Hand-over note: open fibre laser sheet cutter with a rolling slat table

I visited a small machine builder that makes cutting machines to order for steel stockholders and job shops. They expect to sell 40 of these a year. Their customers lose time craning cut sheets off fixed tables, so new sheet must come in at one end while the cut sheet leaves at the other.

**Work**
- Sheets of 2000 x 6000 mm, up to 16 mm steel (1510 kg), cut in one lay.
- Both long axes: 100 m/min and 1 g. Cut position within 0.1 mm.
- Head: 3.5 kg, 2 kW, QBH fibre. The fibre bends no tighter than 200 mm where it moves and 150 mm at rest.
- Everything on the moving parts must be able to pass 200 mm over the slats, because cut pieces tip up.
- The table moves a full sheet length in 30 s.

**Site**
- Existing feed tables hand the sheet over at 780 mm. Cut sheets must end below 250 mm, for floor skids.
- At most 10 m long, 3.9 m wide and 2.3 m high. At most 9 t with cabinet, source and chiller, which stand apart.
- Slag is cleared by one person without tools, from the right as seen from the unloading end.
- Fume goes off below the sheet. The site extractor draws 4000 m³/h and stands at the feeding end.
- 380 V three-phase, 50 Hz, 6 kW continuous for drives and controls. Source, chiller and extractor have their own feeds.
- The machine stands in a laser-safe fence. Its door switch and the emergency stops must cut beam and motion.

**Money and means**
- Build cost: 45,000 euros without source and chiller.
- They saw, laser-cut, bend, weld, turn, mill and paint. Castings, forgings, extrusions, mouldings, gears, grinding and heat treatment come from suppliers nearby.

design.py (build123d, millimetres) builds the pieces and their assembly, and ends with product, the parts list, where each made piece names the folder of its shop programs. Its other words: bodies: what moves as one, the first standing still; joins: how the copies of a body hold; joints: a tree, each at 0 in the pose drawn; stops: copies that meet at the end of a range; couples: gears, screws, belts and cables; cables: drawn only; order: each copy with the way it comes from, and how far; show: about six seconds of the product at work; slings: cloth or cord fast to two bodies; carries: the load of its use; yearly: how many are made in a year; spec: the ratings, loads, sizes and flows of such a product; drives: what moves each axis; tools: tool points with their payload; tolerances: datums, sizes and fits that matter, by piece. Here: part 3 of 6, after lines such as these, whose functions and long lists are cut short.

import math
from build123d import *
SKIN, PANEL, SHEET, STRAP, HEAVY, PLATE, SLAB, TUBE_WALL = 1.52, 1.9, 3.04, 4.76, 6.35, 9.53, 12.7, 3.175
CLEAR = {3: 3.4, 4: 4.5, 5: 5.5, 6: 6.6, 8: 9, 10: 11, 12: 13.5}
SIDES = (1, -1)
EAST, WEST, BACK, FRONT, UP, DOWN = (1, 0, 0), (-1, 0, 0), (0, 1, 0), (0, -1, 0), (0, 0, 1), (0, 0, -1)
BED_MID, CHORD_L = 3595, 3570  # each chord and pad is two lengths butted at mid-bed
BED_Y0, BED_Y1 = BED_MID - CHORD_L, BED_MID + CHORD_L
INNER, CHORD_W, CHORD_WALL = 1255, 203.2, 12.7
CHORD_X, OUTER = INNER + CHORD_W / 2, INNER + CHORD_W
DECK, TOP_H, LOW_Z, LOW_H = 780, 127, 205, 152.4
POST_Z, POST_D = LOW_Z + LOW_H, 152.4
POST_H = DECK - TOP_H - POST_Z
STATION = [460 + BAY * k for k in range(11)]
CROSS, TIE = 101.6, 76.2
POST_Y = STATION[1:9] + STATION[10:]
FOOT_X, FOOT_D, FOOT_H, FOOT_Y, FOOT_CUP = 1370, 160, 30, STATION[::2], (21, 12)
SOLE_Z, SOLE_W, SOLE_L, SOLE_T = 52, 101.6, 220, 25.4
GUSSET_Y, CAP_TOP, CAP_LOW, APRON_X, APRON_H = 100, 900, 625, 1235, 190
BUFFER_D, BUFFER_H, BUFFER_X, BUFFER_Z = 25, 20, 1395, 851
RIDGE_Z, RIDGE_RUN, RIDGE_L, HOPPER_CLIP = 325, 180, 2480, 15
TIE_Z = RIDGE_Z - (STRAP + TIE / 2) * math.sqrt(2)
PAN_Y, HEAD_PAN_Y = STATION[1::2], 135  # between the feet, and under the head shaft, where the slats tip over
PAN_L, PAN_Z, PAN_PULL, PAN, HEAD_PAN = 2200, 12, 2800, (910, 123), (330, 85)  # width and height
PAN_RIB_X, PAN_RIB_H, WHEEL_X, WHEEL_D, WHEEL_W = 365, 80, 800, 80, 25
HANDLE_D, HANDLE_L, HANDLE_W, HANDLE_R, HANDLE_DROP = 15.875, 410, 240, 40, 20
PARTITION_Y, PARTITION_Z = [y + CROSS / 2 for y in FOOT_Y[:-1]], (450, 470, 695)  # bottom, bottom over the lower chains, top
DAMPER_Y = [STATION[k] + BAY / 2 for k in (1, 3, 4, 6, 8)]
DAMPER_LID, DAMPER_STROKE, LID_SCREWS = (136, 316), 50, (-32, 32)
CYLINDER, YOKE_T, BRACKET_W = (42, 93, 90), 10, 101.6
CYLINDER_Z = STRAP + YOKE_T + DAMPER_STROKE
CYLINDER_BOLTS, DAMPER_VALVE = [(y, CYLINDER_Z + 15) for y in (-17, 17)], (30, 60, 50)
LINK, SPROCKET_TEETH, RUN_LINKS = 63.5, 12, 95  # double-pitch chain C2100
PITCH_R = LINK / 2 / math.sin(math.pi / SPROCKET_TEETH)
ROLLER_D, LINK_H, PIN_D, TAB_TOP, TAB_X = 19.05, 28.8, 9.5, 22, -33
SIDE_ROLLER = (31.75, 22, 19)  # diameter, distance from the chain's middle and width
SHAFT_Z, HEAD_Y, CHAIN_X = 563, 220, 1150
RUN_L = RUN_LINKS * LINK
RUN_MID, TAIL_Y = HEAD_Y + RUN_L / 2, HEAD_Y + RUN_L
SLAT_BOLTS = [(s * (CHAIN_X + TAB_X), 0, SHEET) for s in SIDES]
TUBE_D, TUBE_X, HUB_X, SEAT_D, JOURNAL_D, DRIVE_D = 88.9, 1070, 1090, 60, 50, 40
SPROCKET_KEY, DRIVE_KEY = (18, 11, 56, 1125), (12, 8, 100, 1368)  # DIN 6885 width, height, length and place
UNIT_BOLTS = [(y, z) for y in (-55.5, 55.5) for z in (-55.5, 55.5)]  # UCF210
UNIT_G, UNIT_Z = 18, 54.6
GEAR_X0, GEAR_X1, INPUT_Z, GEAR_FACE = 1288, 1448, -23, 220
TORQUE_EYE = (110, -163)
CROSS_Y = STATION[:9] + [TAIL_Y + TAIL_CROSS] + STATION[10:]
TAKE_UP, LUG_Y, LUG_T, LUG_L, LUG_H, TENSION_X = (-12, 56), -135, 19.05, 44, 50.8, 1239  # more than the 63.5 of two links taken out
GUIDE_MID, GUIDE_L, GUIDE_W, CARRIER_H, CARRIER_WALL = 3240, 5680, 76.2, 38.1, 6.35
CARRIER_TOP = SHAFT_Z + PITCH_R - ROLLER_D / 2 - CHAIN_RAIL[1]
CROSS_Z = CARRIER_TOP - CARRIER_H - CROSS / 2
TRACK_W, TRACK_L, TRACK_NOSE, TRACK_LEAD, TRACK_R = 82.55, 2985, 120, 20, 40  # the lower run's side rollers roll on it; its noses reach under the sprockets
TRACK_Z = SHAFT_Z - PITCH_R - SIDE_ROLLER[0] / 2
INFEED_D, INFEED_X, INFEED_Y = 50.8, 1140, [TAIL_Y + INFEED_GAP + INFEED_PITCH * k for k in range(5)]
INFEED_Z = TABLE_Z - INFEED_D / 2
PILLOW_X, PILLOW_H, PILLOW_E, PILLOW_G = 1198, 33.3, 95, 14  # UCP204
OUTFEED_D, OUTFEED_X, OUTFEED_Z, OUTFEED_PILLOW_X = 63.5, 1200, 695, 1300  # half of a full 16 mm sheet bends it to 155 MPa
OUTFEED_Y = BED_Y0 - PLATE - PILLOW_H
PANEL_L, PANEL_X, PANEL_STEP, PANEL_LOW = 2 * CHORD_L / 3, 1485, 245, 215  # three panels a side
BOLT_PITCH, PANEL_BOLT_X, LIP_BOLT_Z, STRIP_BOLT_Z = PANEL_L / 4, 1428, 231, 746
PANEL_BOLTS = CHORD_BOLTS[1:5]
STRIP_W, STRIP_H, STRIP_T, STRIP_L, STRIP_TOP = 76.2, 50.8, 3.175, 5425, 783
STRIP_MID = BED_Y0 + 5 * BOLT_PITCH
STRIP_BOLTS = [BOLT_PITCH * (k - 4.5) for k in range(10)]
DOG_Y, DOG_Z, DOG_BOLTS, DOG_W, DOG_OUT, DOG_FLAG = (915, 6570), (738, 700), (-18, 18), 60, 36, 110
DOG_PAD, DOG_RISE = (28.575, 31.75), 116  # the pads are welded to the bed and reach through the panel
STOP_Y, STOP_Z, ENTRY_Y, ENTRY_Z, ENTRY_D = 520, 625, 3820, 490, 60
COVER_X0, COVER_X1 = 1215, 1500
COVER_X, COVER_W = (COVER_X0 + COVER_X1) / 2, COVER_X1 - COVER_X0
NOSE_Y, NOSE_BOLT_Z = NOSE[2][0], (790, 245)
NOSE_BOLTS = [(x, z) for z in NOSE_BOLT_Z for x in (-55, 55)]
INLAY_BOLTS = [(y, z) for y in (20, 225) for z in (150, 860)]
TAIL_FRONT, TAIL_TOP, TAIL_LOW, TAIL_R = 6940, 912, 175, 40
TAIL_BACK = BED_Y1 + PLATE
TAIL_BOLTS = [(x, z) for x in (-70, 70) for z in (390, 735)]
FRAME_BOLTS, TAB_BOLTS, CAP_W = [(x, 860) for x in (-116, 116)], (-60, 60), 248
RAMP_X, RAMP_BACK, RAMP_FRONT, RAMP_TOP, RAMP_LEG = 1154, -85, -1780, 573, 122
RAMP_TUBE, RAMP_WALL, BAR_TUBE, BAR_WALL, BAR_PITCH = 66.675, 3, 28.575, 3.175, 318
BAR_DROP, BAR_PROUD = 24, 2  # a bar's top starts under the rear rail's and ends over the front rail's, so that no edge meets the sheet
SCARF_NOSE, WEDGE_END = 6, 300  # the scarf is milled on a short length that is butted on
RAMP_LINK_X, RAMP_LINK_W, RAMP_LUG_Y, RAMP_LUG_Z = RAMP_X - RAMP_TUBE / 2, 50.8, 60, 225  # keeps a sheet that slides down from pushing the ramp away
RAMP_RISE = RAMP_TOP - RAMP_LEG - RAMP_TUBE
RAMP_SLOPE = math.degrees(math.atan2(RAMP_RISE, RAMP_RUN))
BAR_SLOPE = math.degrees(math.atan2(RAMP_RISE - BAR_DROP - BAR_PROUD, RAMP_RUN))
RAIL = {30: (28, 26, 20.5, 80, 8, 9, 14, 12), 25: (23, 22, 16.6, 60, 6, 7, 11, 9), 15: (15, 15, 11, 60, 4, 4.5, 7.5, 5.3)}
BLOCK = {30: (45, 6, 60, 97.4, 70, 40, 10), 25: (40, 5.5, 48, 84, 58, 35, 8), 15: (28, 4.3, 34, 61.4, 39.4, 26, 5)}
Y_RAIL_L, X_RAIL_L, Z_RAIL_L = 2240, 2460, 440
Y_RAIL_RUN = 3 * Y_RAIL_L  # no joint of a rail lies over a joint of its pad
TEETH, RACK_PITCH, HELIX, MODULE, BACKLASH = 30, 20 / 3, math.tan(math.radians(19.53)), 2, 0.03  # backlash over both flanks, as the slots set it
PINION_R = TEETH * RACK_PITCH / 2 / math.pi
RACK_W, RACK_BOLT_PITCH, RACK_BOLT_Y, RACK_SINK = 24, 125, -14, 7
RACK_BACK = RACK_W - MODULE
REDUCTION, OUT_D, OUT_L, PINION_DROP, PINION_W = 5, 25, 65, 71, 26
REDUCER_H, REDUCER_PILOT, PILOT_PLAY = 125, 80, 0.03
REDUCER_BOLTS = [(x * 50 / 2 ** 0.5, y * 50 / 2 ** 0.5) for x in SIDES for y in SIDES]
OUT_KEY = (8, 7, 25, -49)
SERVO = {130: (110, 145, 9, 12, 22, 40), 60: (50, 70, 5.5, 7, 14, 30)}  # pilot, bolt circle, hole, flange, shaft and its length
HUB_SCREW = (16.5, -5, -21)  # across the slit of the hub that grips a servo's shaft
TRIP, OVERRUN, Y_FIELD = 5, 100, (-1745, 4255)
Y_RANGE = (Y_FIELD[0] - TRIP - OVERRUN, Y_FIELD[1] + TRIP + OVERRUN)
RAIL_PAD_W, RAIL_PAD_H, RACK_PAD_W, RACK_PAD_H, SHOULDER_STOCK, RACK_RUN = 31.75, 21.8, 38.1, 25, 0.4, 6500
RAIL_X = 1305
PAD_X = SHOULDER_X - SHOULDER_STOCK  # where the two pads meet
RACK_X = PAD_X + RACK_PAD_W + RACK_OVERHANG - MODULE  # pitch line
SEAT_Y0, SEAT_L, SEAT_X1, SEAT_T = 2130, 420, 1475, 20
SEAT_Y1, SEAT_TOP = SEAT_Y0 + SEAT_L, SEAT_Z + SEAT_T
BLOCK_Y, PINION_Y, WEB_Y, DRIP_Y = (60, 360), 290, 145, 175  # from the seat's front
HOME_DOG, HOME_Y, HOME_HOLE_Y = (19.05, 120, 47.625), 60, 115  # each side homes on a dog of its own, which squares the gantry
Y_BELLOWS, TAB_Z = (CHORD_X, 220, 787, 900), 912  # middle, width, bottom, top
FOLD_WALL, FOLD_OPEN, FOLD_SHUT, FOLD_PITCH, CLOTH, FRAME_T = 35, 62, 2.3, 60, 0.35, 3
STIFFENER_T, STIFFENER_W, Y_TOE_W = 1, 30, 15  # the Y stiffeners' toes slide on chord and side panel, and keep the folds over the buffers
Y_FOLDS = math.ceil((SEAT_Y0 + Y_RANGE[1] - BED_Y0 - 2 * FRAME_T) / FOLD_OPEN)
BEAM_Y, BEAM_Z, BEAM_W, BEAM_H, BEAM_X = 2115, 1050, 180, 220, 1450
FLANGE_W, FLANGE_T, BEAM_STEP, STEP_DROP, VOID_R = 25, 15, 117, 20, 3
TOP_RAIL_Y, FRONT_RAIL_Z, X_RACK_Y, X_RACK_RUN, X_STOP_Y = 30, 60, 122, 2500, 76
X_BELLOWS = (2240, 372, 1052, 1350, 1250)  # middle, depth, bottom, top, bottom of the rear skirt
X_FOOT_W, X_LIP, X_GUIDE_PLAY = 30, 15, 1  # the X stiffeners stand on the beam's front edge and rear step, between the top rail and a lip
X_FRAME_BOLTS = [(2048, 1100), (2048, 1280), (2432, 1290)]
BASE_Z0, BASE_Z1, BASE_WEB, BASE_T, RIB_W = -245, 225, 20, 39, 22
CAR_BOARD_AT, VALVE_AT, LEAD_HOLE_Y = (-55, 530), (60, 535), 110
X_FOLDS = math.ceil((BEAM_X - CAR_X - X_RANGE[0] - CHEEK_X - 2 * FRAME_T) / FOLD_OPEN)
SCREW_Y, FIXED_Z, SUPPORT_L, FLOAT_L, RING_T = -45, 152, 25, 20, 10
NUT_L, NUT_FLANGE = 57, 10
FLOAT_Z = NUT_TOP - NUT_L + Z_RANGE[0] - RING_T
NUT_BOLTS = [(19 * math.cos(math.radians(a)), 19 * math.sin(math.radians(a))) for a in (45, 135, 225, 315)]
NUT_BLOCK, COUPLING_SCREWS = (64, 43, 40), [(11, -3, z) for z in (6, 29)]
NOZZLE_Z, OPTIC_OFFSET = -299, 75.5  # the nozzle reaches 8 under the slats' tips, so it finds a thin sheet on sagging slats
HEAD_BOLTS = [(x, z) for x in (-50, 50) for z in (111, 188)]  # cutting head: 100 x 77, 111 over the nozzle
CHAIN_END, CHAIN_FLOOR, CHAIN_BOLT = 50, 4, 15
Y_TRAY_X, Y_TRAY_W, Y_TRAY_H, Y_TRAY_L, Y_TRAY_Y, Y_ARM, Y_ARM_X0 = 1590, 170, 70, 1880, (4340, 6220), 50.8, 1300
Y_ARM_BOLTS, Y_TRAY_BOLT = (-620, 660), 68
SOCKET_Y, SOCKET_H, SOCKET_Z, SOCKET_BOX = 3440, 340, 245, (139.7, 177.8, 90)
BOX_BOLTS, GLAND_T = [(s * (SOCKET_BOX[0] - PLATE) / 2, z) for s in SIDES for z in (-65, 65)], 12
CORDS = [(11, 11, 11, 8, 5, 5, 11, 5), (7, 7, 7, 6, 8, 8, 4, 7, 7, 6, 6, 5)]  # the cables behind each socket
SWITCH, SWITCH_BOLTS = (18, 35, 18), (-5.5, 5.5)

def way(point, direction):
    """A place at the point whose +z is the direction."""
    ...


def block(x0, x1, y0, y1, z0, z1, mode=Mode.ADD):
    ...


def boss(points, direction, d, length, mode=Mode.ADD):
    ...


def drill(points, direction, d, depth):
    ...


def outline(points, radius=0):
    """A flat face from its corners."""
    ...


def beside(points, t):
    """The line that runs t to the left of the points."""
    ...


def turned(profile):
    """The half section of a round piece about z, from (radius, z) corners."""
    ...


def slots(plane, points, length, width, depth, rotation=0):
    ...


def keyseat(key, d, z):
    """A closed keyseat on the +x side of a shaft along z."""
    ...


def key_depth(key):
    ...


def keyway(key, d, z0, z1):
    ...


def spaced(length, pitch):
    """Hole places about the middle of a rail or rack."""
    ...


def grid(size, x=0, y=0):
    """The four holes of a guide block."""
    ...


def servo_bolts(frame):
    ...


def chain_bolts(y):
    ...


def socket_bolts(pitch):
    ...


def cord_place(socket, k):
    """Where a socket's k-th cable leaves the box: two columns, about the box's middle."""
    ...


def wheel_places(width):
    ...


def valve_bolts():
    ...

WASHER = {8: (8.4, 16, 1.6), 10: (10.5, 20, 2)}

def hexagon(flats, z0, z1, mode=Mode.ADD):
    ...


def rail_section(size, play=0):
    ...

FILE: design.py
def make_block(size):
    top, gap, width, length, steel, _, depth = BLOCK[size]
    with BuildPart() as runner:
        block(-steel / 2, steel / 2, -width / 2, width / 2, gap, top)
        block(-length / 2, length / 2, 1 - width / 2, width / 2 - 1, gap, top - 2)  # end caps and seals
        extrude(rail_section(size, 0.05), amount=length, both=True, mode=Mode.SUBTRACT)
        drill([(x, y, top) for x, y in grid(size)], DOWN, RAIL[size][4], depth)
    return runner.part


def make_rack(length):
    """From one end of its pitch line; the teeth face +y."""
    flank, half, root = math.tan(math.radians(21)), RACK_PITCH / 4 + BACKLASH / 2, -1.25 * MODULE
    gaps = [(k * RACK_PITCH + s * (half + y * flank), y) for k in range(-2, round(length / RACK_PITCH) + 3) for s, y in ((-1, MODULE), (-1, root), (1, root), (1, MODULE))]
    with BuildPart() as rack:
        comb = Plane(origin=(-RACK_W / 2 * HELIX, 0, -RACK_W / 2)) * outline(gaps + [(gaps[-1][0], -RACK_BACK), (gaps[0][0], -RACK_BACK)])
        extrude(comb, amount=RACK_W * math.hypot(1, HELIX), dir=Vector(HELIX, 0, 1).normalized())
        block(0, length, -RACK_W, RACK_W, -RACK_W, RACK_W, Mode.INTERSECT)
        with Locations(*[(length / 2 + x, RACK_BOLT_Y, RACK_W / 2) for x in spaced(length, RACK_BOLT_PITCH)]):
            CounterBoreHole(3.5, 5.5, RACK_SINK, depth=RACK_W)
    return rack.part


def make_rack_run(run):
    """Lengths of 1000 and a last one of 500, end to end."""
    whole = make_rack(1000).solid()
    return Part([whole.moved(Pos(1000 * k, 0, 0)) for k in range(run // 1000)] + [make_rack(500).solid().moved(Pos(run - 500, 0, 0))])


def make_pinion():
    """About the middle of its teeth; one tooth points to -y there."""
    pressure, twist = math.radians(21), math.degrees(PINION_W * HELIX / PINION_R)
    base = PINION_R * math.cos(pressure)

    def flank(side, radius, k):
        roll = math.acos(min(1, base / radius))
        angle = 2 * math.pi * k / TEETH + side * (math.pi / 2 / TEETH + math.tan(pressure) - pressure - math.tan(roll) + roll) - math.radians(90 + twist / 2)
        return radius * math.cos(angle), radius * math.sin(angle)

    radii = [PINION_R + k * MODULE for k in (-1.25, -0.5, 0, 0.5, 1)]
    section = outline([flank(side, r, k) for k in range(TEETH) for side in (-1, 1) for r in radii[::-side]])
    floor = PINION_DROP - OUT_L - PINION_W / 2
    with BuildPart() as pinion:
        add(Solid.extrude_linear_with_rotation((Pos(0, 0, -PINION_W / 2) * section).face(), (0, 0, 0), (0, 0, PINION_W), twist))
        boss([(0, 0, PINION_W / 2)], UP, 46, 14)
        drill([(0, 0, floor)], UP, OUT_D, 40)
        drill([(0, 0, floor)], DOWN, CLEAR[8], 10)
        keyway(OUT_KEY, OUT_D, floor, 40)
    return pinion.part


def servo_plugs(frame, length):
    """Power and encoder plug: height over the flange and diameter."""
    return [(length - 55, 28), (length - 18, 20)] if frame > 100 else [(length - 50, 16), (length - 17, 14)]


def make_servo_case(frame, length):
    """The flange's face is z = 0; the plugs point to +y."""
    pilot, _, hole, flange, shaft, _ = SERVO[frame]
    with BuildPart() as case:
        with BuildSketch():
            RectangleRounded(frame, frame, 0.06 * frame)
        extrude(amount=length - 34)
        with BuildSketch(Plane.XY.offset(flange)):
            with Locations(*[(1.12 * x, 1.12 * y) for x, y in servo_bolts(frame)]):
                RectangleRounded(0.24 * frame + 2, 0.24 * frame + 2, 0.07 * frame)
        extrude(amount=length, mode=Mode.SUBTRACT)
        boss([(0, 0, length - 34)], UP, 0.85 * frame, 34)  # encoder cap
        boss([(0, 0, 0)], DOWN, pilot, 0.05 * pilot)
        for z, d in servo_plugs(frame, length):
            boss([(0, 0.3 * frame, z)], BACK, d, 0.45 * frame)
        drill([(x, y, 0) for x, y in servo_bolts(frame)], UP, hole, flange)
        drill([(0, 0, -10)], UP, shaft + 0.1, length)
        drill([(0, 0, 20)], UP, 0.5 * frame + 1, length - 65)
    return case.part


def make_servo_rotor(frame, length):
    shaft, out = SERVO[frame][4:]
    with BuildPart() as rotor:
        boss([(0, 0, -out)], UP, shaft, out + length - 12)
        boss([(0, 0, 20.1)], UP, 0.5 * frame, length - 65.2)  # magnets
    return rotor.part


def motor_socket(place):
    """The seat for a 130 servo in a gearbox's adapter."""
    drill([(place * Pos(0, 0, 0)).position], -place.z_axis.direction, SERVO[130][0] + 0.03, 7)
    drill([place.position], -place.z_axis.direction, 56, 52)
    drill([(place * Pos(x, y, 0)).position for x, y in servo_bolts(130)], -place.z_axis.direction, 8, 18)
    drill([(place * Pos(*HUB_SCREW)).position], -place.y_axis.direction, 11, 70)  # the key reaches the hub's screw here


def make_reducer_case():
    with BuildPart() as case:
        boss([(0, 0, -5)], UP, REDUCER_PILOT, 5)
        boss([(0, 0, 0)], UP, 115, 75)
        with BuildSketch(Plane.XY.offset(75)):
            RectangleRounded(130, 130, 8)
        extrude(amount=REDUCER_H - 75)
        motor_socket(Pos(0, 0, REDUCER_H))
        drill([(0, 0, -5)], UP, 35.1, 30)
        drill([(0, 0, 22)], UP, 84, 38)
        drill([(0, 0, 60)], UP, 20.1, 20)
        drill([(x, y, 0) for x, y in REDUCER_BOLTS], UP, 10, 16)
    return case.part


def make_reducer_output():
    """Shaft and planet carrier."""
    with BuildPart() as output:
        revolve(turned([(0, -OUT_L), (OUT_D / 2 - 0.5, -OUT_L), (OUT_D / 2, 0.5 - OUT_L), (OUT_D / 2, -8), (17.5, -8), (17.5, 22.1), (40, 22.1), (40, 36), (0, 36)]), axis=Axis.Z)
        with Locations((0, 0, 36)), PolarLocations(26, 3):
            Cylinder(15.5, 23.9, align=(Align.CENTER, Align.CENTER, Align.MIN))  # planets
        keyseat(OUT_KEY, OUT_D, OUT_KEY[3])
        drill([(0, 0, -OUT_L)], UP, 8, 19)
    return output.part


def make_gear_input(d, reach):
    """Sun or bevel pinion and the hub that grips the servo's shaft, from the servo's flange."""
    with BuildPart() as pinion:
        boss([(0, 0, -10)], DOWN, 48, 41.9)
        boss([(0, 0, -50)], DOWN, d, reach - 50)
        drill([(0, 0, -10)], DOWN, SERVO[130][4], 32)
        block(0, 25, -0.75, 0.75, -42, -10, Mode.SUBTRACT)
        drill([HUB_SCREW], FRONT, 9.5, 25)
        drill([HUB_SCREW], BACK, CLEAR[5], 5)
        drill([HUB_SCREW], BACK, 5, 25)
    return pinion.part


def make_gearbox_case():
    """About the middle of its hollow shaft."""
    half, wall = (GEAR_X1 - GEAR_X0) / 2, INNER + SLAB - (GEAR_X0 + GEAR_X1) / 2
    with BuildPart() as case:
        extrude(Plane.YZ * outline([(-110, -123), (160, -123), (160, 85), (-110, 85)], 30), amount=half, both=True)
        block(-65, 65, 120, GEAR_FACE, INPUT_Z - 65, INPUT_Z + 65)
        extrude(Plane.YZ.offset(wall) * outline([(TORQUE_EYE[0] - 28, -190), (TORQUE_EYE[0] + 28, -190), (TORQUE_EYE[0] + 28, -90), (TORQUE_EYE[0] - 28, -90)], 12), amount=22.3)  # torque arm
        drill([(wall, *TORQUE_EYE)], EAST, CLEAR[12], 23)
        motor_socket(Plane(origin=(0, GEAR_FACE, INPUT_Z), x_dir=EAST, z_dir=BACK).location)
        drill([(-half, 0, 0)], EAST, 60.1, 2 * half)
        drill([(-22, 0, 0)], EAST, 154, 44)
        drill([(0, 60, INPUT_Z)], BACK, 30.1, 120)
    return case.part


def make_gearbox_output():
    half = (GEAR_X1 - GEAR_X0) / 2 + 5
    with BuildPart() as output:
        boss([(0, 0, -half)], UP, 60, 2 * half)
        boss([(0, 0, -21.9)], UP, 150, 43.8)
        drill([(0, 0, -half)], UP, DRIVE_D, 2 * half)
        keyway(DRIVE_KEY, DRIVE_D, -half, half)
    return output.part


def make_sprocket():
    """Double cut for double-pitch chain; about the middle of its teeth, the hub toward -z."""
    hub = HUB_X - CHAIN_X
    with BuildPart() as sprocket:
        with BuildSketch():
            Circle(PITCH_R + 8)
            with PolarLocations(PITCH_R, 2 * SPROCKET_TEETH):
                Circle(ROLLER_D / 2 + 0.15, mode=Mode.SUBTRACT)
                Polygon((-4.8, 8.35), (-4.8, -8.35), (10, -16.9), (10, 16.9), align=None, mode=Mode.SUBTRACT)
        extrude(amount=8.5, both=True)
        boss([(0, 0, hub)], UP, 100, -hub)
        drill([(0, 0, hub)], UP, SEAT_D, 80)
        keyway(SPROCKET_KEY, SEAT_D, hub, 10)
        drill([(50, 0, -35)], WEST, 10, 18)
    return sprocket.part


def link_places():
    """Each link of a conveyor chain about the loop's middle: y along it, z outward."""
    half, wrap = RUN_L / 2, SPROCKET_TEETH // 2
    top = [Vector(0, k * LINK - half, PITCH_R) for k in range(RUN_LINKS)]
    top += [Vector(0, half + PITCH_R * math.sin(math.pi * k / wrap), PITCH_R * math.cos(math.pi * k / wrap)) for k in range(wrap)]
    pins = top + [-p for p in top]
    return [Plane(origin=(p + q) / 2, x_dir=EAST, z_dir=Vector(EAST).cross(q - p)).location for p, q in zip(pins, pins[1:] + pins[:1])]


def make_conveyor_chain():
    ends = [(0, s * LINK / 2, 0) for s in SIDES]
    with BuildPart() as inner:
        with BuildSketch(Plane.YZ.offset(9.5), Plane.YZ.offset(-13.5)):
            SlotCenterToCenter(LINK, LINK_H)
        extrude(amount=4)
        boss([(-9.5, y, 0) for _, y, _ in ends], EAST, ROLLER_D, 19)
        drill([(-14, y, 0) for _, y, _ in ends], EAST, PIN_D + 0.2, 28)
    with BuildPart() as outer:
        with BuildSketch(Plane.YZ.offset(14), Plane.YZ.offset(-18)):
            SlotCenterToCenter(LINK, LINK_H)
        extrude(amount=4)
        d, gap, width = SIDE_ROLLER
        boss([(-20, y, 0) for _, y, _ in ends], EAST, PIN_D, 20 + gap)
        boss([(gap, y, 0) for _, y, _ in ends], EAST, d, width)
        extrude(Plane.XZ * outline([(-14, 10), (-18, 10), (-18, TAB_TOP - 7), (TAB_X - 14, TAB_TOP - 7), (TAB_X - 14, TAB_TOP), (-14, TAB_TOP)]), amount=22, both=True)
        drill([(TAB_X, 0, TAB_TOP)], DOWN, 6, 7)
    return Part([(outer, inner)[k % 2].part.solid().moved(place) for k, place in enumerate(link_places())])


def make_flange_housing():
    with BuildPart() as housing:
        with BuildSketch():
            RectangleRounded(143, 143, 16)
        extrude(amount=UNIT_G)
        revolve(turned([(0, UNIT_G), (55.5, UNIT_G), (51.5, 40), (42, 40), (42, 34), (0, 34)]), axis=Axis.Z)
        drill([(0, 0, 0)], UP, 62.6, 40)
        drill([(0, 0, 0)], UP, 84, 10)
        drill([(x, y, 0) for x, y in UNIT_BOLTS], UP, 16, UNIT_G)
    return housing.part


def make_insert_ring(bore, rim, z0, z1, screw, screw_z):
    with BuildPart() as ring:
        boss([(0, 0, z0)], UP, rim, z1 - z0)
        drill([(0, 0, z0)], UP, bore, z1 - z0)
        drill([(0, 0, screw_z)], EAST, screw, rim)
    return ring.part


def make_pillow_housing():
    """The shaft runs along z; the foot lies toward -x."""
    with BuildPart() as housing:
        block(-PILLOW_H, PILLOW_G - PILLOW_H, -63.5, 63.5, -19, 19)
        block(-PILLOW_H, 0, -31.7, 31.7, -11, 11)
        boss([(0, 0, -11)], UP, 63.4, 22)
        drill([(0, 0, -19)], UP, 28.3, 38)
        for s in SIDES:
            drill([(0, 0, s * 8.5)], (0, 0, s), 42, 11)
        slots(Plane.YZ.offset(-PILLOW_H), [(s * PILLOW_E / 2, 0) for s in SIDES], 18, 13, PILLOW_G)
    return housing.part


def make_buffer():
    with BuildPart() as buffer:
        revolve(turned([(0, -18), (3, -18), (3, 0), (BUFFER_D / 2, 0), (BUFFER_D / 2, BUFFER_H - 2), (BUFFER_D / 2 - 2, BUFFER_H), (0, BUFFER_H)]), axis=Axis.Z)
    return buffer.part


def folds(plane, line, guide, length, count, pack_first=True):
    """Pleated cloth along the plane's normal, between two end frames; line is the crest of a pleat, and guide the inner edge of its stiffener.

    The folds that aren't drawn out lie shut, as one pack at the fixed end.
    """
    out = round((length - 2 * FRAME_T - count * FOLD_SHUT) / (FOLD_PITCH - FOLD_SHUT))
    first, last = (FRAME_T + (count - out) * FOLD_SHUT, FRAME_T)[::1 if pack_first else -1]
    step = (length - first - last) / out / 2
    rings = [beside(line, depth) + beside(line, depth + CLOTH)[::-1] for depth in (0, math.sqrt(FOLD_WALL ** 2 - step ** 2))]
    add(Solid.make_loft([plane * Wire.make_polygon([(u, v, first + step * k) for u, v in rings[k % 2]]) for k in range(2 * out + 1)], ruled=True))
    stiffener = outline(beside(line, STIFFENER_T / 2) + guide)
    extrude([plane.offset(first + 2 * step * k) * stiffener.face() for k in range(1, out)], amount=STIFFENER_T / 2, both=True)
    for at, t, edge in ((0, first, 0), (length - last, last, length - FRAME_T)):
        extrude(plane.offset(at) * outline(rings[0]), amount=t)
        extrude(plane.offset(edge) * outline(line + beside(line, FOLD_WALL)[::-1]), amount=FRAME_T)


def make_y_bellows(length):
    """From its fixed end toward -y."""
    _, width, low, high = Y_BELLOWS
    inside, toe = width / 2 - STIFFENER_W, DECK + PANEL - low
    leg = [(inside, high - low - STIFFENER_W), (inside, toe), (inside + Y_TOE_W, toe), (inside + Y_TOE_W, 0)]
    with BuildPart() as bellows:
        folds(Plane.XZ, [(width / 2, 0), (width / 2, high - low), (-width / 2, high - low), (-width / 2, 0)], [(-x, z) for x, z in leg[::-1]] + leg, length, Y_FOLDS)
        block(-75, 75, -length, FRAME_T - length, high - low, TAB_Z + 10 - low)
        for s in SIDES:
            block(s * width / 2, s * CAP_W / 2, -FRAME_T, 0, 40, high - low - 10)
        drill([(x, 0, z - low) for x, z in FRAME_BOLTS], FRONT, CLEAR[4], FRAME_T)
        drill([(x, -length, TAB_Z - low) for x in TAB_BOLTS], BACK, CLEAR[4], FRAME_T)
    return bellows.part


def make_x_bellows(length, pack_first):
    middle, depth, low, high, skirt = X_BELLOWS
    front, rear, top, under = middle - depth / 2 + STIFFENER_W, middle + depth / 2 - STIFFENER_W, BEAM_Z + BEAM_H, high - STIFFENER_W
    toe, heel, lip = BEAM_Y + TOP_RAIL_Y - RAIL[25][0] / 2 - X_GUIDE_PLAY, BEAM_Y + BEAM_W - X_FOOT_W, BEAM_Y + BEAM_W + X_GUIDE_PLAY
    step = top - STEP_DROP
    guide = [(front, low), (front, top), (toe, top), (toe, under), (heel, under), (heel, step), (lip, step), (lip, step - X_LIP), (lip + X_LIP, step - X_LIP), (lip + X_LIP, under), (rear, under), (rear, skirt)]
    with BuildPart() as bellows:
        folds(Plane.YZ, [(depth / 2, skirt - low), (depth / 2, high - low), (-depth / 2, high - low), (-depth / 2, 0)], [(y - middle, z - low) for y, z in guide], length, X_FOLDS, pack_first)
        for x in (0, length - FRAME_T):
            block(x, x + FRAME_T, -depth / 2 - 12, -depth / 2, 0, high - low)
            block(x, x + FRAME_T, depth / 2, depth / 2 + 12, skirt - low, high - low)
            drill([(x, y - middle, z - low) for y, z in X_FRAME_BOLTS], EAST, CLEAR[4], FRAME_T)
    return bellows.part

def make_cable_chain(sizes, floor_inside=False):
    """Starts along +y at its fixed end, turns up and comes back."""
    width, height, pitch, radius, first, last = sizes
    total, leaf = first + math.pi * radius + last, 4
    count = round((total - 2 * CHAIN_END) / pitch / 2 - 0.5) * 2 + 1

    def point(s):
        angle = min(max(s - first, 0) / radius, math.pi)
        return Vector(0, min(s, first) + radius * math.sin(angle) - max(s - total + last, 0), radius * (1 - math.cos(angle)))

    def link(half):
        with BuildPart() as body:
            with BuildSketch(Plane.YZ.offset(half - leaf), Plane.YZ.offset(-half)):
                SlotCenterToCenter(pitch, height)
                with Locations((-pitch / 2, 0), (pitch / 2, 0)):
                    Circle(0.16 * height, mode=Mode.SUBTRACT)
            extrude(amount=leaf)
            for s in SIDES:
                block(leaf / 2 - half, half - leaf / 2, -0.24 * pitch, 0.24 * pitch, s * (height / 2 - 0.1), s * (height / 2 - 3))
                reach = (0.45 - 0.03 * s) * pitch  # the lids; the shorter one lies inside the bend
                block(2 * leaf + 0.5 - width / 2, width / 2 - 2 * leaf - 0.5, -reach, reach, s * (height / 2 - 0.1), s * (height / 2 - 3))
        return body.part.solid()

    def end(y, z, floor):
        half = width / 2 - leaf - 0.2
        with BuildPart() as body:
            block(-half, half, y, y + CHAIN_END, z - height / 2, z + height / 2)
            block(leaf - half, half - leaf, y, y + CHAIN_END, z + floor * (height / 2 - CHAIN_FLOOR), z - floor * height, Mode.SUBTRACT)
            drill([(u, v, z - height) for u, v in chain_bolts(y + CHAIN_END / 2)], UP, CLEAR[5], 2 * height)
        return body.part.solid()

    pins = [point(CHAIN_END + (total - 2 * CHAIN_END) * k / count) for k in range(count + 1)]
    links = link(width / 2), link(width / 2 - leaf - 0.2)
    places = [Plane(origin=(p + q) / 2, x_dir=EAST, z_dir=Vector(EAST).cross(q - p)).location for p, q in zip(pins, pins[1:])]
    return Part([end(0, 0, 1 if floor_inside else -1), end(first - last, 2 * radius, -1)] + [links[k % 2].moved(place) for k, place in enumerate(places)])


def make_ball_screw():
    """From the shoulder at its fixed bearing."""
    low = FLOAT_Z - FIXED_Z
    with BuildPart() as screw:
        revolve(turned([(0, low - 14), (4.5, low - 14), (5, low - 13.5), (5, low), (8, low), (8, 0), (6, 0), (6, 36), (5, 36), (5, 50.5), (4.5, 51), (0, 51)]), axis=Axis.Z)
    return screw.part


def make_ball_nut():
    with BuildPart() as nut:
        boss([(0, 0, 0)], DOWN, 48, NUT_FLANGE)
        block(-24, 24, -20, 20, -NUT_FLANGE, 0, Mode.INTERSECT)
        boss([(0, 0, 0)], DOWN, 28, NUT_L)
        drill([(0, 0, 0)], DOWN, 16, NUT_L)
        drill([(x, y, 0) for x, y in NUT_BOLTS], DOWN, CLEAR[5], NUT_FLANGE)
    return nut.part


def make_support(length, bolts):
    """BK12 or BF12 housing with its outer rings: 25 from its foot to the axis."""
    with BuildPart() as support:
        block(-30, 30, -18, -BASE_WEB - SCREW_Y, 0, length)
        drill([(0, 0, 0)], UP, 18.1, length)
        drill([(0, 0, 4)], UP, 24.1, length - 8)
        for d, depth in ((CLEAR[6], 43), (11, 8)):
            drill([(x, -18, z) for x in (-23, 23) for z in bolts], BACK, d, depth)
    return support.part


def make_support_rings(length, bore):
    with BuildPart() as rings:
        boss([(0, 0, 0)], UP, 18, length)
        boss([(0, 0, 4.05)], UP, 24, length - 8.1)
        drill([(0, 0, 0)], UP, bore, length)
    return rings.part


def make_lock_nut():
    with BuildPart() as nut:
        boss([(0, 0, 0)], UP, 17.5, 1)
        hexagon(19, 1, 9)
        drill([(0, 0, 0)], UP, 12, 9)
    return nut.part


def make_stop_ring():
    with BuildPart() as ring:
        boss([(0, 0, 0)], UP, 28, RING_T)
        drill([(0, 0, 0)], UP, 19, RING_T)
    return ring.part


def make_coupling():
    """Jaw coupling, bores 10 and 14; a screw draws each slit hub shut."""
    with BuildPart() as coupling:
        revolve(turned([(5, 0), (15, 0), (15, 12), (14, 12), (14, 23), (15, 23), (15, 35), (7, 35), (7, 16), (5, 16)]), axis=Axis.Z)
        for _, _, z in COUPLING_SCREWS:
            block(0, 16, -0.5, 0.5, z - 6, z + 6, Mode.SUBTRACT)
        drill(COUPLING_SCREWS, FRONT, 5.8, 15)
        drill(COUPLING_SCREWS, BACK, CLEAR[3], 3)
        drill(COUPLING_SCREWS, BACK, 3, 18)
    return coupling.part


def head_ports():
    """Tops of the water elbows, the gas inlet and the cable socket."""
    return [(48, 12, 280), (48, -12, 172), (50, 15, 102), (48, 55, 314)]


def make_head_body():
    """From the nozzle's tip; the mounting face looks to +y."""
    with BuildPart() as head:
        extrude(Plane.XY.offset(43) * outline([(-33.5, 34.5), (-33.5, -22), (-16, -34), (16, -34), (33.5, -22), (33.5, 34.5)]), amount=231)
        block(-38, 38, 34, OPTIC_OFFSET, 102, 323)  # focus motor and driver
        for _, z in HEAD_BOLTS[:2]:
            block(-60, 60, OPTIC_OFFSET - 11.5, OPTIC_OFFSET, z - 9, z + 9)
        revolve(turned([(0, 17), (20, 17), (20, 28), (19, 28), (28, 43), (0, 43)]), axis=Axis.Z)  # lock ring and sensor cone
        revolve(turned([(0, 274), (22.5, 274), (22.5, 336), (17, 336), (17, 350), (15, 364), (0, 364)]), axis=Axis.Z)  # QBH socket
        block(-34.5, 34.5, -36, -15, 78, 98)  # window drawer
        boss([(s * 25, -36, 88) for s in SIDES], FRONT, 13, 8)
        for x, y, z in head_ports():
            boss([(30, y, z - 24)], EAST, 11, x - 30)
            boss([(x, y, z)], DOWN, 13, 31)
        block(-54, -33, -12, 12, 52, 64)  # height sensor's socket
        drill([(0, 0, 17)], UP, 10, 30)
        drill([(0, 0, 47)], UP, 28, 250)
        drill([(0, 0, 297)], UP, 19.05, 67)
        drill([(0, 0, 342.4)], UP, 25, 3.15)  # bayonet groove and its two ways in
        block(-1.7, 1.7, -12.5, 12.5, 344, 364, Mode.SUBTRACT)
        drill([(0, 0, z) for z in (86, 150, 225, 255)], UP, 30.1, 5)
        for d, depth in ((6.5, 11.5), (11, 6.5)):
            drill([(x, OPTIC_OFFSET - 11.5, z) for x, z in HEAD_BOLTS], BACK, d, depth)
    return head.part


def make_head_lens():
    with BuildPart() as lens:
        boss([(0, 0, 0)], UP, 30, 5)
    return lens.part


def make_ceramic_ring():
    with BuildPart() as ring:
        revolve(turned([(5, 10), (14, 10), (14, 17), (5, 17)]), axis=Axis.Z)
    return ring.part


def make_nozzle():
    with BuildPart() as nozzle:
        revolve(turned([(1, 0), (2.5, 0), (14, 8), (14, 10), (5, 10), (1, 2)]), axis=Axis.Z)
    return nozzle.part


def make_fiber_plug():
    with BuildPart() as plug:
        revolve(turned([(0, -60), (9.5, -60), (9.5, 0), (14, 0), (14, 70), (7, 100), (0, 100)]), axis=Axis.Z)
        boss([(-12, 0, -20)], EAST, 3, 24)  # bayonet pins
    return plug.part


def make_switch():
    w, length, h = SWITCH
    with BuildPart() as switch:
        block(-w / 2, w / 2, -length / 2, length / 2, 0, h)
        with Locations(*[(0, y, h) for y in SWITCH_BOLTS]):
            CounterBoreHole(1.7, 3, 5, depth=h)
    return switch.part


def make_valve_block():
    with BuildPart() as valves:
        block(-48, 48, -20, 20, 0, 5)
        block(-35, 35, -20, 20, 5, 35)
        boss([(x, 0, 35) for x in (-23, 0, 23)], UP, 21, 45)  # two solenoids and the proportional valve
        boss([(x, -20, 20) for x in (-23, 0, 23)], FRONT, 14, 12)
        drill([(x - VALVE_AT[0], 0, 0) for x, _ in valve_bolts()], UP, CLEAR[5], 5)
    return valves.part


def make_oiler():
    """Hangs on two feet; +z points away from the wall and +y up."""
    with BuildPart() as oiler:
        boss([(x, 115, 0) for x in (-45, 45)], UP, 16, 8)
        block(-60, 60, -110, 127, 8, 11)
        block(-60, 60, 10, 100, 11, 125)  # pump and timer
        extrude(Plane.XZ.offset(-10) * outline([(-56, 11), (56, 11), (56, 120), (-56, 120)], 10), amount=125)  # tank
        drill([(x, 115, 0) for x in (-45, 45)], UP, CLEAR[6], 11)
    return oiler.part


def cylinder_rods():
    return [(0, 12)] + [(y, 16) for y in LID_SCREWS]


def make_damper_cylinder():
    """Over the bottom chord's middle; its solenoid valve looks outward."""
    (w, length, h), (out, wide, high) = CYLINDER, DAMPER_VALVE
    with BuildPart() as body:
        block(-w / 2, w / 2, -length / 2, length / 2, CYLINDER_Z, CYLINDER_Z + h)
        block(w / 2, w / 2 + out, -wide / 2, wide / 2, CYLINDER_Z + h - high, CYLINDER_Z + h)
        for y, d in cylinder_rods():
            drill([(0, y, CYLINDER_Z)], UP, d + 0.1, h - 5)
        drill([(w / 2, y, z) for y, z in CYLINDER_BOLTS], WEST, CLEAR[5], w)
    return body.part


def make_damper_yoke():
    with BuildPart() as yoke:
        block(-19, 19, -45, 45, STRAP, STRAP + YOKE_T)
        for y, d in cylinder_rods():
            boss([(0, y, STRAP + YOKE_T)], UP, d, DAMPER_STROKE + 30)
        drill([(0, y, STRAP) for y in LID_SCREWS], UP, 5, YOKE_T)
    return yoke.part


def make_pan_wheel():
    rim = WHEEL_D / 2
    with BuildPart() as wheel:
        revolve(turned([(0, -16), (5, -16), (5, 0), (11, 0), (11, 3), (rim - 2, 3), (rim, 5), (rim, WHEEL_W + 1), (rim - 2, WHEEL_W + 3), (0, WHEEL_W + 3)]), axis=Axis.Z)
    return wheel.part


def make_socket(pitch):
    half = pitch / 2
    with BuildPart() as socket:
        block(-22.5, 22.5, -half - 5.5, half + 5.5, 0, 5)
        block(-19, 19, 6.5 - half, half - 6.5, 5, 29)
        block(-17, 17, 9.5 - half, half - 9.5, -28, 0)
        block(-16, 16, 10.5 - half, half - 10.5, 12, 29, Mode.SUBTRACT)
        block(-3, 3, half - 13.5, half - 9.5, 12, 29)  # key
        drill([(x, y, 0) for x, y in socket_bolts(pitch)], UP, CLEAR[4], 5)
    return socket.part


def make_gland_plate():
    """Each cable has a seal of its own size that grips it."""
    with BuildPart() as plate:
        with BuildSketch(Plane.XZ):
            RectangleRounded(*SOCKET_BOX[:2], 1.5 * PLATE)
        extrude(amount=-GLAND_T)
        drill([(x, 0, z) for x, z in BOX_BOLTS], BACK, CLEAR[4], GLAND_T)
        for socket, cords in enumerate(CORDS):
            for k, d in enumerate(cords):
                x, z = cord_place(socket, k)
                drill([(x, 0, z)], BACK, d + 0.2, GLAND_T)
    return plate.part


def make_bulkhead():
    with BuildPart() as fitting:
        hexagon(24, 0, 7)
        boss([(0, 0, -18)], UP, 20, 42)
        drill([(0, 0, -18)], UP, 11, 42)
    return fitting.part


def make_cable_gland():
    with BuildPart() as gland:
        hexagon(24, 0, 5)
        boss([(0, 0, -10)], UP, 20, 24)
        hexagon(24, 10, 26)
        drill([(0, 0, -10)], UP, 11, 36)
    return gland.part


def make_ring_nut(d, flats, height):
    with BuildPart() as nut:
        hexagon(flats, 0, height)
        drill([(0, 0, 0)], UP, d, height)
    return nut.part


def make_stop_body():
    with BuildPart() as body:
        revolve(turned([(0, -21), (10.5, -21), (10.5, -13), (11, -13), (11, 0), (14.75, 0), (14.75, 11), (7, 11), (7, 20), (0, 20)]), axis=Axis.Z)
    return body.part


def make_stop_contacts():
    with BuildPart() as contacts:
        block(-10, 10, -19, 19, -47, -21)
    return contacts.part


def make_stop_head():
    with BuildPart() as head:
        revolve(turned([(0, 20), (12, 20), (20, 28), (20, 35), (14, 39), (0, 39)]), axis=Axis.Z)
    return head.part


# ================================================================ Where each copy stands

AT, COPIES, PLACE, BODIES = {}, {}, {}, {"bed": []}
SCREW_NAMES = {"ISO4762": "Cap screw", "ISO7380": "Button screw", "ISO10642": "Countersunk screw", "ISO4026": "Set screw", "ISO4017": "Hexagon bolt", "TAPPING": "Tapping screw"}
SCREWS = {}


def stand(piece, places, on="bed", use=None):
    """Adds copies of a piece, on one body or on a body each, and keeps their names under their use."""
    known = AT.setdefault(piece, [])
    for k, place in enumerate(places):
        known.append(place)
        name = f"{piece}-{len(known)}"
        PLACE[name] = place
        COPIES.setdefault(use or piece, []).append(name)
        BODIES.setdefault(on if isinstance(on, str) else on[k], []).append(name)


def fasten(use, size, hosts, points, outward, on="bed", washer=False):
    """Screws whose heads or washers bear at the points of each host's frame."""
    kind, thread = size.split()
    piece = f"{SCREW_NAMES[kind]} {thread}"
    SCREWS[piece] = (kind, *[float(v) if "." in v else int(v) for v in thread.lstrip("M").split("x")])
    for k, host in enumerate(hosts):
        seats, body, d = [host * way(p, outward) for p in points], on if isinstance(on, str) else on[k], SCREWS[piece][1]
        if washer:
            stand(f"Washer M{d}", seats, body, f"washers of {use}")
        stand(piece, [seat * Pos(0, 0, WASHER[d][2] if washer else 0) for seat in seats], body, use)


def fasten_sides(use, size, points, outward, on="bed", washer=False):
    """The same on both sides of the machine, from the right side's points."""
    for s in SIDES:
        fasten(use, size, [Pos()], [(s * x, y, z) for x, y, z in points], (s * outward[0], *outward[1:]), on, washer)


def pair(x, ys, z, left=(0, 0, 0)):
    """Right, then left; the left one is turned by the angles."""
    return [Pos(s * x, y, z) * (Rot(*left) if s < 0 else Rot()) for s in SIDES for y in (ys if isinstance(ys, (list, tuple)) else [ys])]


def frame(origin, x_dir, z_dir):
    return Plane(origin=origin, x_dir=x_dir, z_dir=z_dir).location


def key_place(key, d, z):
    return frame((d / 2 - key_depth(key), 0, z), UP, EAST)


ABOUT, OVER = (0, 0, 180), (0, 180, 0)
halves = lambda length: [BED_MID - length / 2, BED_MID + length / 2]

# ---- Bed weldment
for piece, place in zip(("Front right chord", "Rear right chord", "Front left chord", "Rear left chord"), pair(CHORD_X, halves(CHORD_L), LOW_Z + LOW_H / 2)):
    stand(piece, [place], use="Bottom chord")
stand("Top chord", pair(CHORD_X, halves(CHORD_L), DECK - TOP_H / 2, ABOUT))
stand("Post", pair(CHORD_X, POST_Y, POST_Z + POST_H / 2))
stand("Cross member", [Pos(0, y, CROSS_Z) for y in CROSS_Y])
stand("Bottom tie", [Pos(0, y, TIE_Z) * Rot(45, 0, 0) for y in FOOT_Y])
stand("Hopper ridge", [Pos(0, y, RIDGE_Z) for y in FOOT_Y])
stand("Hopper end", [frame((s * INNER, y, RIDGE_Z), (0, s, 0), (-s, 0, 1)) for y in PAN_Y for s in SIDES])
stand("Partition", [Pos(0, y, 0) for y in PARTITION_Y])
stand("End apron", [Pos(0, STATION[-1], CROSS_Z - CROSS / 2)])
stand("Rail pad", pair(PAD_X, halves(Y_RAIL_RUN / 2), DECK, ABOUT))
stand("Rack pad", pair(PAD_X, halves(RACK_RUN / 2), DECK, ABOUT))
stand("Head plate", pair(INNER + SLAB / 2, HEAD_Y, SHAFT_Z))
stand("Tail plate", pair(INNER + PLATE / 2, TAIL_Y, SHAFT_Z))
stand("Tension lug", pair(INNER, TAIL_Y + LUG_Y, SHAFT_Z, ABOUT))
stand("Guide carrier", pair(CHAIN_X, GUIDE_MID, CARRIER_TOP - CARRIER_H / 2))
stand("Chain rail", pair(CHAIN_X, GUIDE_MID, CARRIER_TOP))
stand("Return track", [Pos(s * (INNER - TRACK_W / 2), RUN_MID + end * TRACK_L / 2, TRACK_Z) * Rot(0, 0, angle) for s in SIDES for end, angle in ((-1, 180), (1, 0))])
stand("Roller ledge", [Pos(s * INNER, INFEED_Y[2], INFEED_Z - PILLOW_H) * Rot(*turn) for s, turn in zip(SIDES, (OVER, (180, 0, 0)))])
stand("Leg gusset", pair(FOOT_X, [y + s * GUSSET_Y for y in FOOT_Y for s in (-1, 1)], SOLE_Z + SOLE_T, ABOUT))
stand("Sole plate", pair(FOOT_X, FOOT_Y, SOLE_Z))
stand("Front cap", pair(CHORD_X, BED_Y0 - PLATE / 2, DECK, ABOUT))
stand("Top cap", pair(CHORD_X, BED_Y1 + PLATE / 2, DECK))
stand("Bottom cap", pair(CHORD_X, BED_Y0 - PLATE / 2, LOW_Z + LOW_H / 2))
stand("Duct outlet", pair(CHORD_X, BED_Y1 + PLATE / 2, LOW_Z + LOW_H / 2))
stand("Duct spigot", pair(CHORD_X, TAIL_BACK, LOW_Z + LOW_H / 2))
stand("Cover post", [place for x, z in NOSE_BOLTS for place in pair(COVER_X + x, NOSE_Y + PANEL, z)])
buffer_y = [SEAT_Y0 + Y_RANGE[0] - BUFFER_H, SEAT_Y1 + Y_RANGE[1] + BUFFER_H]
stand("Buffer post", [Pos(s * BUFFER_X, y, DECK) * Rot(0, 0, angle) for s in SIDES for y, angle in zip(buffer_y, (0, 180))])
stand("Home dog", pair(BUFFER_X, SEAT_Y0 + HOME_Y + Y_FIELD[0] + TRIP, DECK))
stand("Dog pad", [Pos(-OUTER - DOG_PAD[0], y, z) * Rot(*ABOUT) for y, z in zip(DOG_Y, DOG_Z)])
stand("Ramp lug", pair(INNER, RAMP_LUG_Y, RAMP_LUG_Z, ABOUT))
stand("Damper bracket", pair(CHORD_X, DAMPER_Y, POST_Z, ABOUT))
stand("Tray arm", [Pos(Y_TRAY_X, y + dy, LOW_Z - Y_ARM / 2) for y in Y_TRAY_Y for dy in Y_ARM_BOLTS])

# ---- Feet, dampers and slag pans
stand("Foot", pair(FOOT_X, FOOT_Y, 0))
fasten("levelling bolts", "ISO4017 M20x100", AT["Foot"], [(0, 0, FOOT_H - FOOT_CUP[1] + 100)], UP)  # 22 up or down
stand("Nut M20", [place * Pos(0, 0, SOLE_T) for place in AT["Sole plate"]])
DAMPERS = [f"{hand} damper {k + 1}" for hand in ("right", "left") for k in range(len(DAMPER_Y))]
stand("Damper cylinder", AT["Damper bracket"])
stand("Damper yoke", AT["Damper bracket"], DAMPERS)
stand("Damper lid", AT["Damper bracket"], DAMPERS)
fasten("damper lid screws", "ISO10642 M5x12", AT["Damper lid"], [(0, y, 0) for y in LID_SCREWS], DOWN, DAMPERS)
fasten("damper screws", "ISO4762 M5x50", AT["Damper cylinder"], [(CYLINDER[0] / 2, y, z) for y, z in CYLINDER_BOLTS], EAST)
PANS = [f"pan {k + 1}" for k in range(len(PAN_Y) + 1)]
for body, y in zip(PANS, [HEAD_PAN_Y] + PAN_Y):
    place, (piece, (width, height)) = Pos(0, y, PAN_Z), ("Slag pan", PAN) if y in PAN_Y else ("Head pan", HEAD_PAN)
    wheels = [place * way(*wheel) for wheel in wheel_places(width)]
    stand(piece, [place], body, "pans")
    stand("Pan handle", [place * Pos(PAN_L / 2, 0, height - HANDLE_DROP)], body)
    stand("Pan rib", [place * Pos(s * PAN_RIB_X, 0, SHEET) for s in SIDES if y in PAN_Y], body)
    stand("Pan wheel", wheels, body)
    stand("Nut M10", [wheel * Pos(0, 0, -SHEET) * Rot(*OVER) for wheel in wheels], body)

# ---- Conveyor
SHAFTS = ["head shaft"] * 2 + ["tail shaft"] * 2
ends = [frame((0, y, SHAFT_Z), UP, (s, 0, 0)) for y in (HEAD_Y, TAIL_Y) for s in SIDES]
stand("Shaft tube", ends[::2], SHAFTS[::2])
stand("Drive stub", [ends[0] * Pos(0, 0, TUBE_X)], SHAFTS)
stand("Stub shaft", [end * Pos(0, 0, TUBE_X) for end in ends[1:]], SHAFTS[1:])
stand("Sprocket", [end * Pos(0, 0, CHAIN_X) for end in ends], SHAFTS)
stand("Sprocket key", [end * key_place(SPROCKET_KEY, SEAT_D, SPROCKET_KEY[3]) for end in ends], SHAFTS)
fasten("sprocket screws", "ISO4026 M10x16", AT["Sprocket"], [(SEAT_D / 2 - key_depth(SPROCKET_KEY) + SPROCKET_KEY[1] + 16, 0, -35)], EAST, SHAFTS)
stand("Flange bearing housing", [end * Pos(0, 0, INNER) * Rot(180, 0, 0) for end in ends])
stand("Flange bearing ring", AT["Flange bearing housing"], SHAFTS)
fasten("flange set screws", "ISO4026 M10x8", AT["Flange bearing ring"], [(JOURNAL_D / 2 + 8, 0, 46)], EAST, SHAFTS)
head_units, tail_units = AT["Flange bearing housing"][:2], AT["Flange bearing housing"][2:]
fasten("head bearing screws", "ISO4762 M14x45", head_units, [(x, y, -SLAB) for x, y in UNIT_BOLTS], DOWN)
stand("Nut M14", [place * Pos(x, y, UNIT_G) for place in head_units for x, y in UNIT_BOLTS])
fasten("tail bearing bolts", "ISO4017 M14x45", tail_units, [(x, y, UNIT_G) for x, y in UNIT_BOLTS], UP)
stand("Nut bar", [place * Pos(x, 0, -PLATE) * Rot(*OVER) for place in tail_units for x, _ in UNIT_BOLTS[::2]])
fasten_sides("tension screws", "ISO4017 M16x150", [(TENSION_X, TAIL_Y - 71.5 - 150, SHAFT_Z)], FRONT)
stand("Nut M16", [way((s * TENSION_X, TAIL_Y + LUG_Y - LUG_T / 2, SHAFT_Z), FRONT) for s in SIDES])
gear_x = (GEAR_X0 + GEAR_X1) / 2
table_motor = frame((gear_x, HEAD_Y + GEAR_FACE, SHAFT_Z + INPUT_Z), EAST, BACK)
stand("Drive key", [ends[0] * key_place(DRIVE_KEY, DRIVE_D, DRIVE_KEY[3])], SHAFTS)
stand("Gearbox case", [Pos(gear_x, HEAD_Y, SHAFT_Z)])
stand("Gearbox output", [ends[0] * Pos(0, 0, gear_x)], SHAFTS)
stand("Gearbox input", [table_motor], "table rotor")
stand("Table servo case", [table_motor])
stand("Table servo rotor", [table_motor], "table rotor")
fasten("table servo screws", "ISO4762 M8x25", [table_motor], [(x, y, SERVO[130][3]) for x, y in servo_bolts(130)], UP)
fasten("torque arm screw", "ISO4762 M12x35", [Pos(0, HEAD_Y, SHAFT_Z)], [(INNER + SLAB + 22.3, *TORQUE_EYE)], EAST)
loop = Pos(0, RUN_MID, SHAFT_Z)
stand("Conveyor chain", [loop * place for place in pair(CHAIN_X, 0, 0, ABOUT)])
stand("Slat", [loop * place * Pos(0, 0, TAB_TOP) for place in link_places()[::2]])
fasten("slat screws", "ISO4762 M6x10", AT["Slat"], SLAT_BOLTS, UP)
stand("Edge strip", [Pos(s * INNER, STRIP_MID, STRIP_TOP) * Rot(*turn) for s, turn in zip(SIDES, (OVER, (180, 0, 0)))])
fasten("strip screws", "ISO7380 M5x12", AT["Edge strip"], [(STRIP_T, y, STRIP_TOP - STRIP_BOLT_Z) for y in STRIP_BOLTS], EAST)

# ---- Infeed rollers and outfeed roller
ROLLERS = [f"roller {k + 1}" for k in range(len(INFEED_Y))] + ["outfeed roller"]
roller_bodies = [name for name in ROLLERS for _ in SIDES]
infeed_ends, outfeed_ends = [frame((0, y, INFEED_Z), UP, (s, 0, 0)) for y in INFEED_Y for s in SIDES], [frame((0, OUTFEED_Y, OUTFEED_Z), FRONT, (s, 0, 0)) for s in SIDES]
stand("Infeed roller", infeed_ends[::2], ROLLERS, "rollers")
stand("Outfeed roller", outfeed_ends[::2], ROLLERS[-1], "rollers")
stand("Roller journal", [end * Pos(0, 0, INFEED_X) for end in infeed_ends], roller_bodies, "journals")
stand("Outfeed journal", [end * Pos(0, 0, OUTFEED_X) for end in outfeed_ends], ROLLERS[-1], "journals")
stand("Pillow block housing", [end * Pos(0, 0, PILLOW_X) for end in infeed_ends] + [end * Pos(0, 0, OUTFEED_PILLOW_X) for end in outfeed_ends])
stand("Pillow block ring", AT["Pillow block housing"], roller_bodies)
fasten("pillow set screws", "ISO4026 M6x5", AT["Pillow block ring"], [(15, 0, 14)], EAST, roller_bodies)
fasten("pillow screws", "ISO4762 M10x30", AT["Pillow block housing"], [(PILLOW_G - PILLOW_H, s * PILLOW_E / 2, 0) for s in SIDES], EAST, washer=True)

# ---- Panels and corner covers
panels = pair(OUTER, [BED_MID + k * PANEL_L for k in (-1, 0, 1)], DECK, ABOUT)
for piece, places in (("Front right panel", panels[:1]), ("Entry panel", panels[1:2]), ("Side panel", panels[2:5:2]), ("Front left panel", panels[3:4]), ("Rear left panel", panels[5:])):
    stand(piece, places, use="panels")
fasten("panel screws", "ISO7380 M5x12", panels, [(PANEL_BOLT_X - OUTER, y, PANEL) for y in PANEL_BOLTS], UP)
fasten("panel screws", "ISO7380 M5x12", panels, [(PANEL, y, LIP_BOLT_Z - DECK) for y in PANEL_BOLTS], EAST)
stand("Limit dog", AT["Dog pad"])
fasten("dog screws", "ISO4762 M5x16", AT["Limit dog"], [(STRAP, y, 0) for y in DOG_BOLTS], EAST)
stand("Data plate", [Pos(-PANEL_X, 6305, 660) * Rot(*ABOUT)])
stand("Corner shell", pair(COVER_X, 0, 0))
stand("Corner outer wall", pair(COVER_X1 - PANEL / 2, 0, 0))
stand("Corner inner wall", pair(COVER_X0 + PANEL / 2, 0, 0))
stand("Corner side door", pair(COVER_X1 + SKIN / 2, 0, 0))
stand("Corner front door", pair(COVER_X, NOSE_Y, 0))
fasten("front door screws", "ISO7380 M6x16", AT["Corner front door"], [(x, -SKIN, z) for x, z in NOSE_BOLTS], FRONT)
fasten_sides("side door screws", "TAPPING 4.2x9.5", [(COVER_X1 + SKIN, y, z) for y, z in INLAY_BOLTS], EAST)
stand("Tail shell", pair(COVER_X, (TAIL_FRONT + TAIL_BACK) / 2, 0, ABOUT))
stand("Tail wall", pair(COVER_X, TAIL_BACK + PANEL / 2, 0))
fasten_sides("tail cover screws", "ISO7380 M6x12", [(CHORD_X + x, TAIL_BACK + PANEL, z) for x, z in TAIL_BOLTS], BACK)
stand("Stop button body", [frame((PANEL_X, STOP_Y, STOP_Z), UP, EAST)] + [frame((s * COVER_X, TAIL_BACK + PANEL, STOP_Z), UP, BACK) for s in SIDES])
stand("Stop button head", AT["Stop button body"])
stand("Stop button contacts", AT["Stop button body"])
stand("Stop button nut", [place * Pos(0, 0, -PANEL - 6) for place in AT["Stop button body"]])

# ---- Ramp
ramp_x, ramp_y = [k * RAMP_LINK_X for k in (1, -1, 0)], (RAMP_BACK - RAMP_TUBE / 2, RAMP_FRONT + RAMP_TUBE / 2)
ramp_mid, ramp_low = (RAMP_BACK + RAMP_FRONT) / 2, RAMP_LEG + RAMP_TUBE / 2
stand("Ramp rail", [Pos(0, y, ramp_low) for y in ramp_y] + [Pos(0, ramp_y[0], RAMP_TOP - RAMP_TUBE / 2)])
stand("Ramp leg", [Pos(x, y, RAMP_LEG / 2) for x in ramp_x for y in ramp_y])
stand("Ramp post", [Pos(x, ramp_y[0], ramp_low + RAMP_RISE / 2) for x in ramp_x])
stand("Ramp stretcher", [Pos(0, ramp_mid, ramp_low)])
stand("Ramp side", pair(ramp_x[0], ramp_mid + WEDGE_END / 2, ramp_low))
stand("Ramp wedge", pair(ramp_x[0], RAMP_FRONT + RAMP_TUBE, ramp_low))
stand("Ramp slope", [Pos(x, ramp_mid, RAMP_TOP - RAMP_RISE / 2) * Rot(RAMP_SLOPE, 0, 0) * Pos(0, -RAMP_TUBE / 2 * math.tan(math.radians(RAMP_SLOPE)), -RAMP_TUBE / 2) for x in ramp_x[:2]])
bar_z = RAMP_TOP - (RAMP_RISE + BAR_DROP - BAR_PROUD + BAR_TUBE / math.cos(math.radians(BAR_SLOPE))) / 2
stand("Ramp bar", [Pos(BAR_PITCH * (k - 2.5), ramp_mid, bar_z) * Rot(BAR_SLOPE, 0, 0) for k in range(6)])
stand("Ramp link", pair(RAMP_LINK_X, RAMP_BACK, RAMP_LUG_Z - HEAVY / 2))
fasten_sides("ramp screws", "ISO4762 M10x20", [(RAMP_LINK_X, RAMP_LUG_Y, RAMP_LUG_Z - HEAVY)], DOWN, washer=True)

# ---- Y guides, racks and seats
beam = Pos(0, BEAM_Y, BEAM_Z)
stand("Y rail", [place * Rot(0, 0, 90) for place in pair(RAIL_X, [BED_MID + k * Y_RAIL_L for k in (-1, 0, 1)], DECK + RAIL_PAD_H)])
fasten("Y rail screws", "ISO4762 M8x30", AT["Y rail"], [(x, 0, RAIL[30][1] - RAIL[30][7]) for x in spaced(Y_RAIL_L, RAIL[30][3])], UP)
rack_lines = [Pos(s * RACK_X, BED_MID + s * RACK_RUN / 2, DECK + RACK_PAD_H + RACK_W / 2) * Rot(0, 0, -90 * s) for s in SIDES]
rack_lines.append(beam * Pos(-X_RACK_RUN / 2, X_RACK_Y, BEAM_H + RACK_W / 2))
for line, run, on, axis in zip(rack_lines, (RACK_RUN, RACK_RUN, X_RACK_RUN), ("bed", "bed", "gantry"), "YYX"):
    stand(f"{axis} rack", [line], on)
    fasten(f"{axis} rack screws", "ISO4762 M6x30", [line], [(run / 2 + x, RACK_BOLT_Y, RACK_W / 2 - RACK_SINK) for x in spaced(run, RACK_BOLT_PITCH)], UP, on)
stand("Buffer", [way((s * BUFFER_X, y, BUFFER_Z), toward) for s in SIDES for y, toward in zip(buffer_y, (BACK, FRONT))], use="Y buffers")
stand("Y block", [place * Rot(0, 0, 90) for place in pair(RAIL_X, [SEAT_Y0 + y for y in BLOCK_Y], DECK + RAIL_PAD_H)], "gantry")
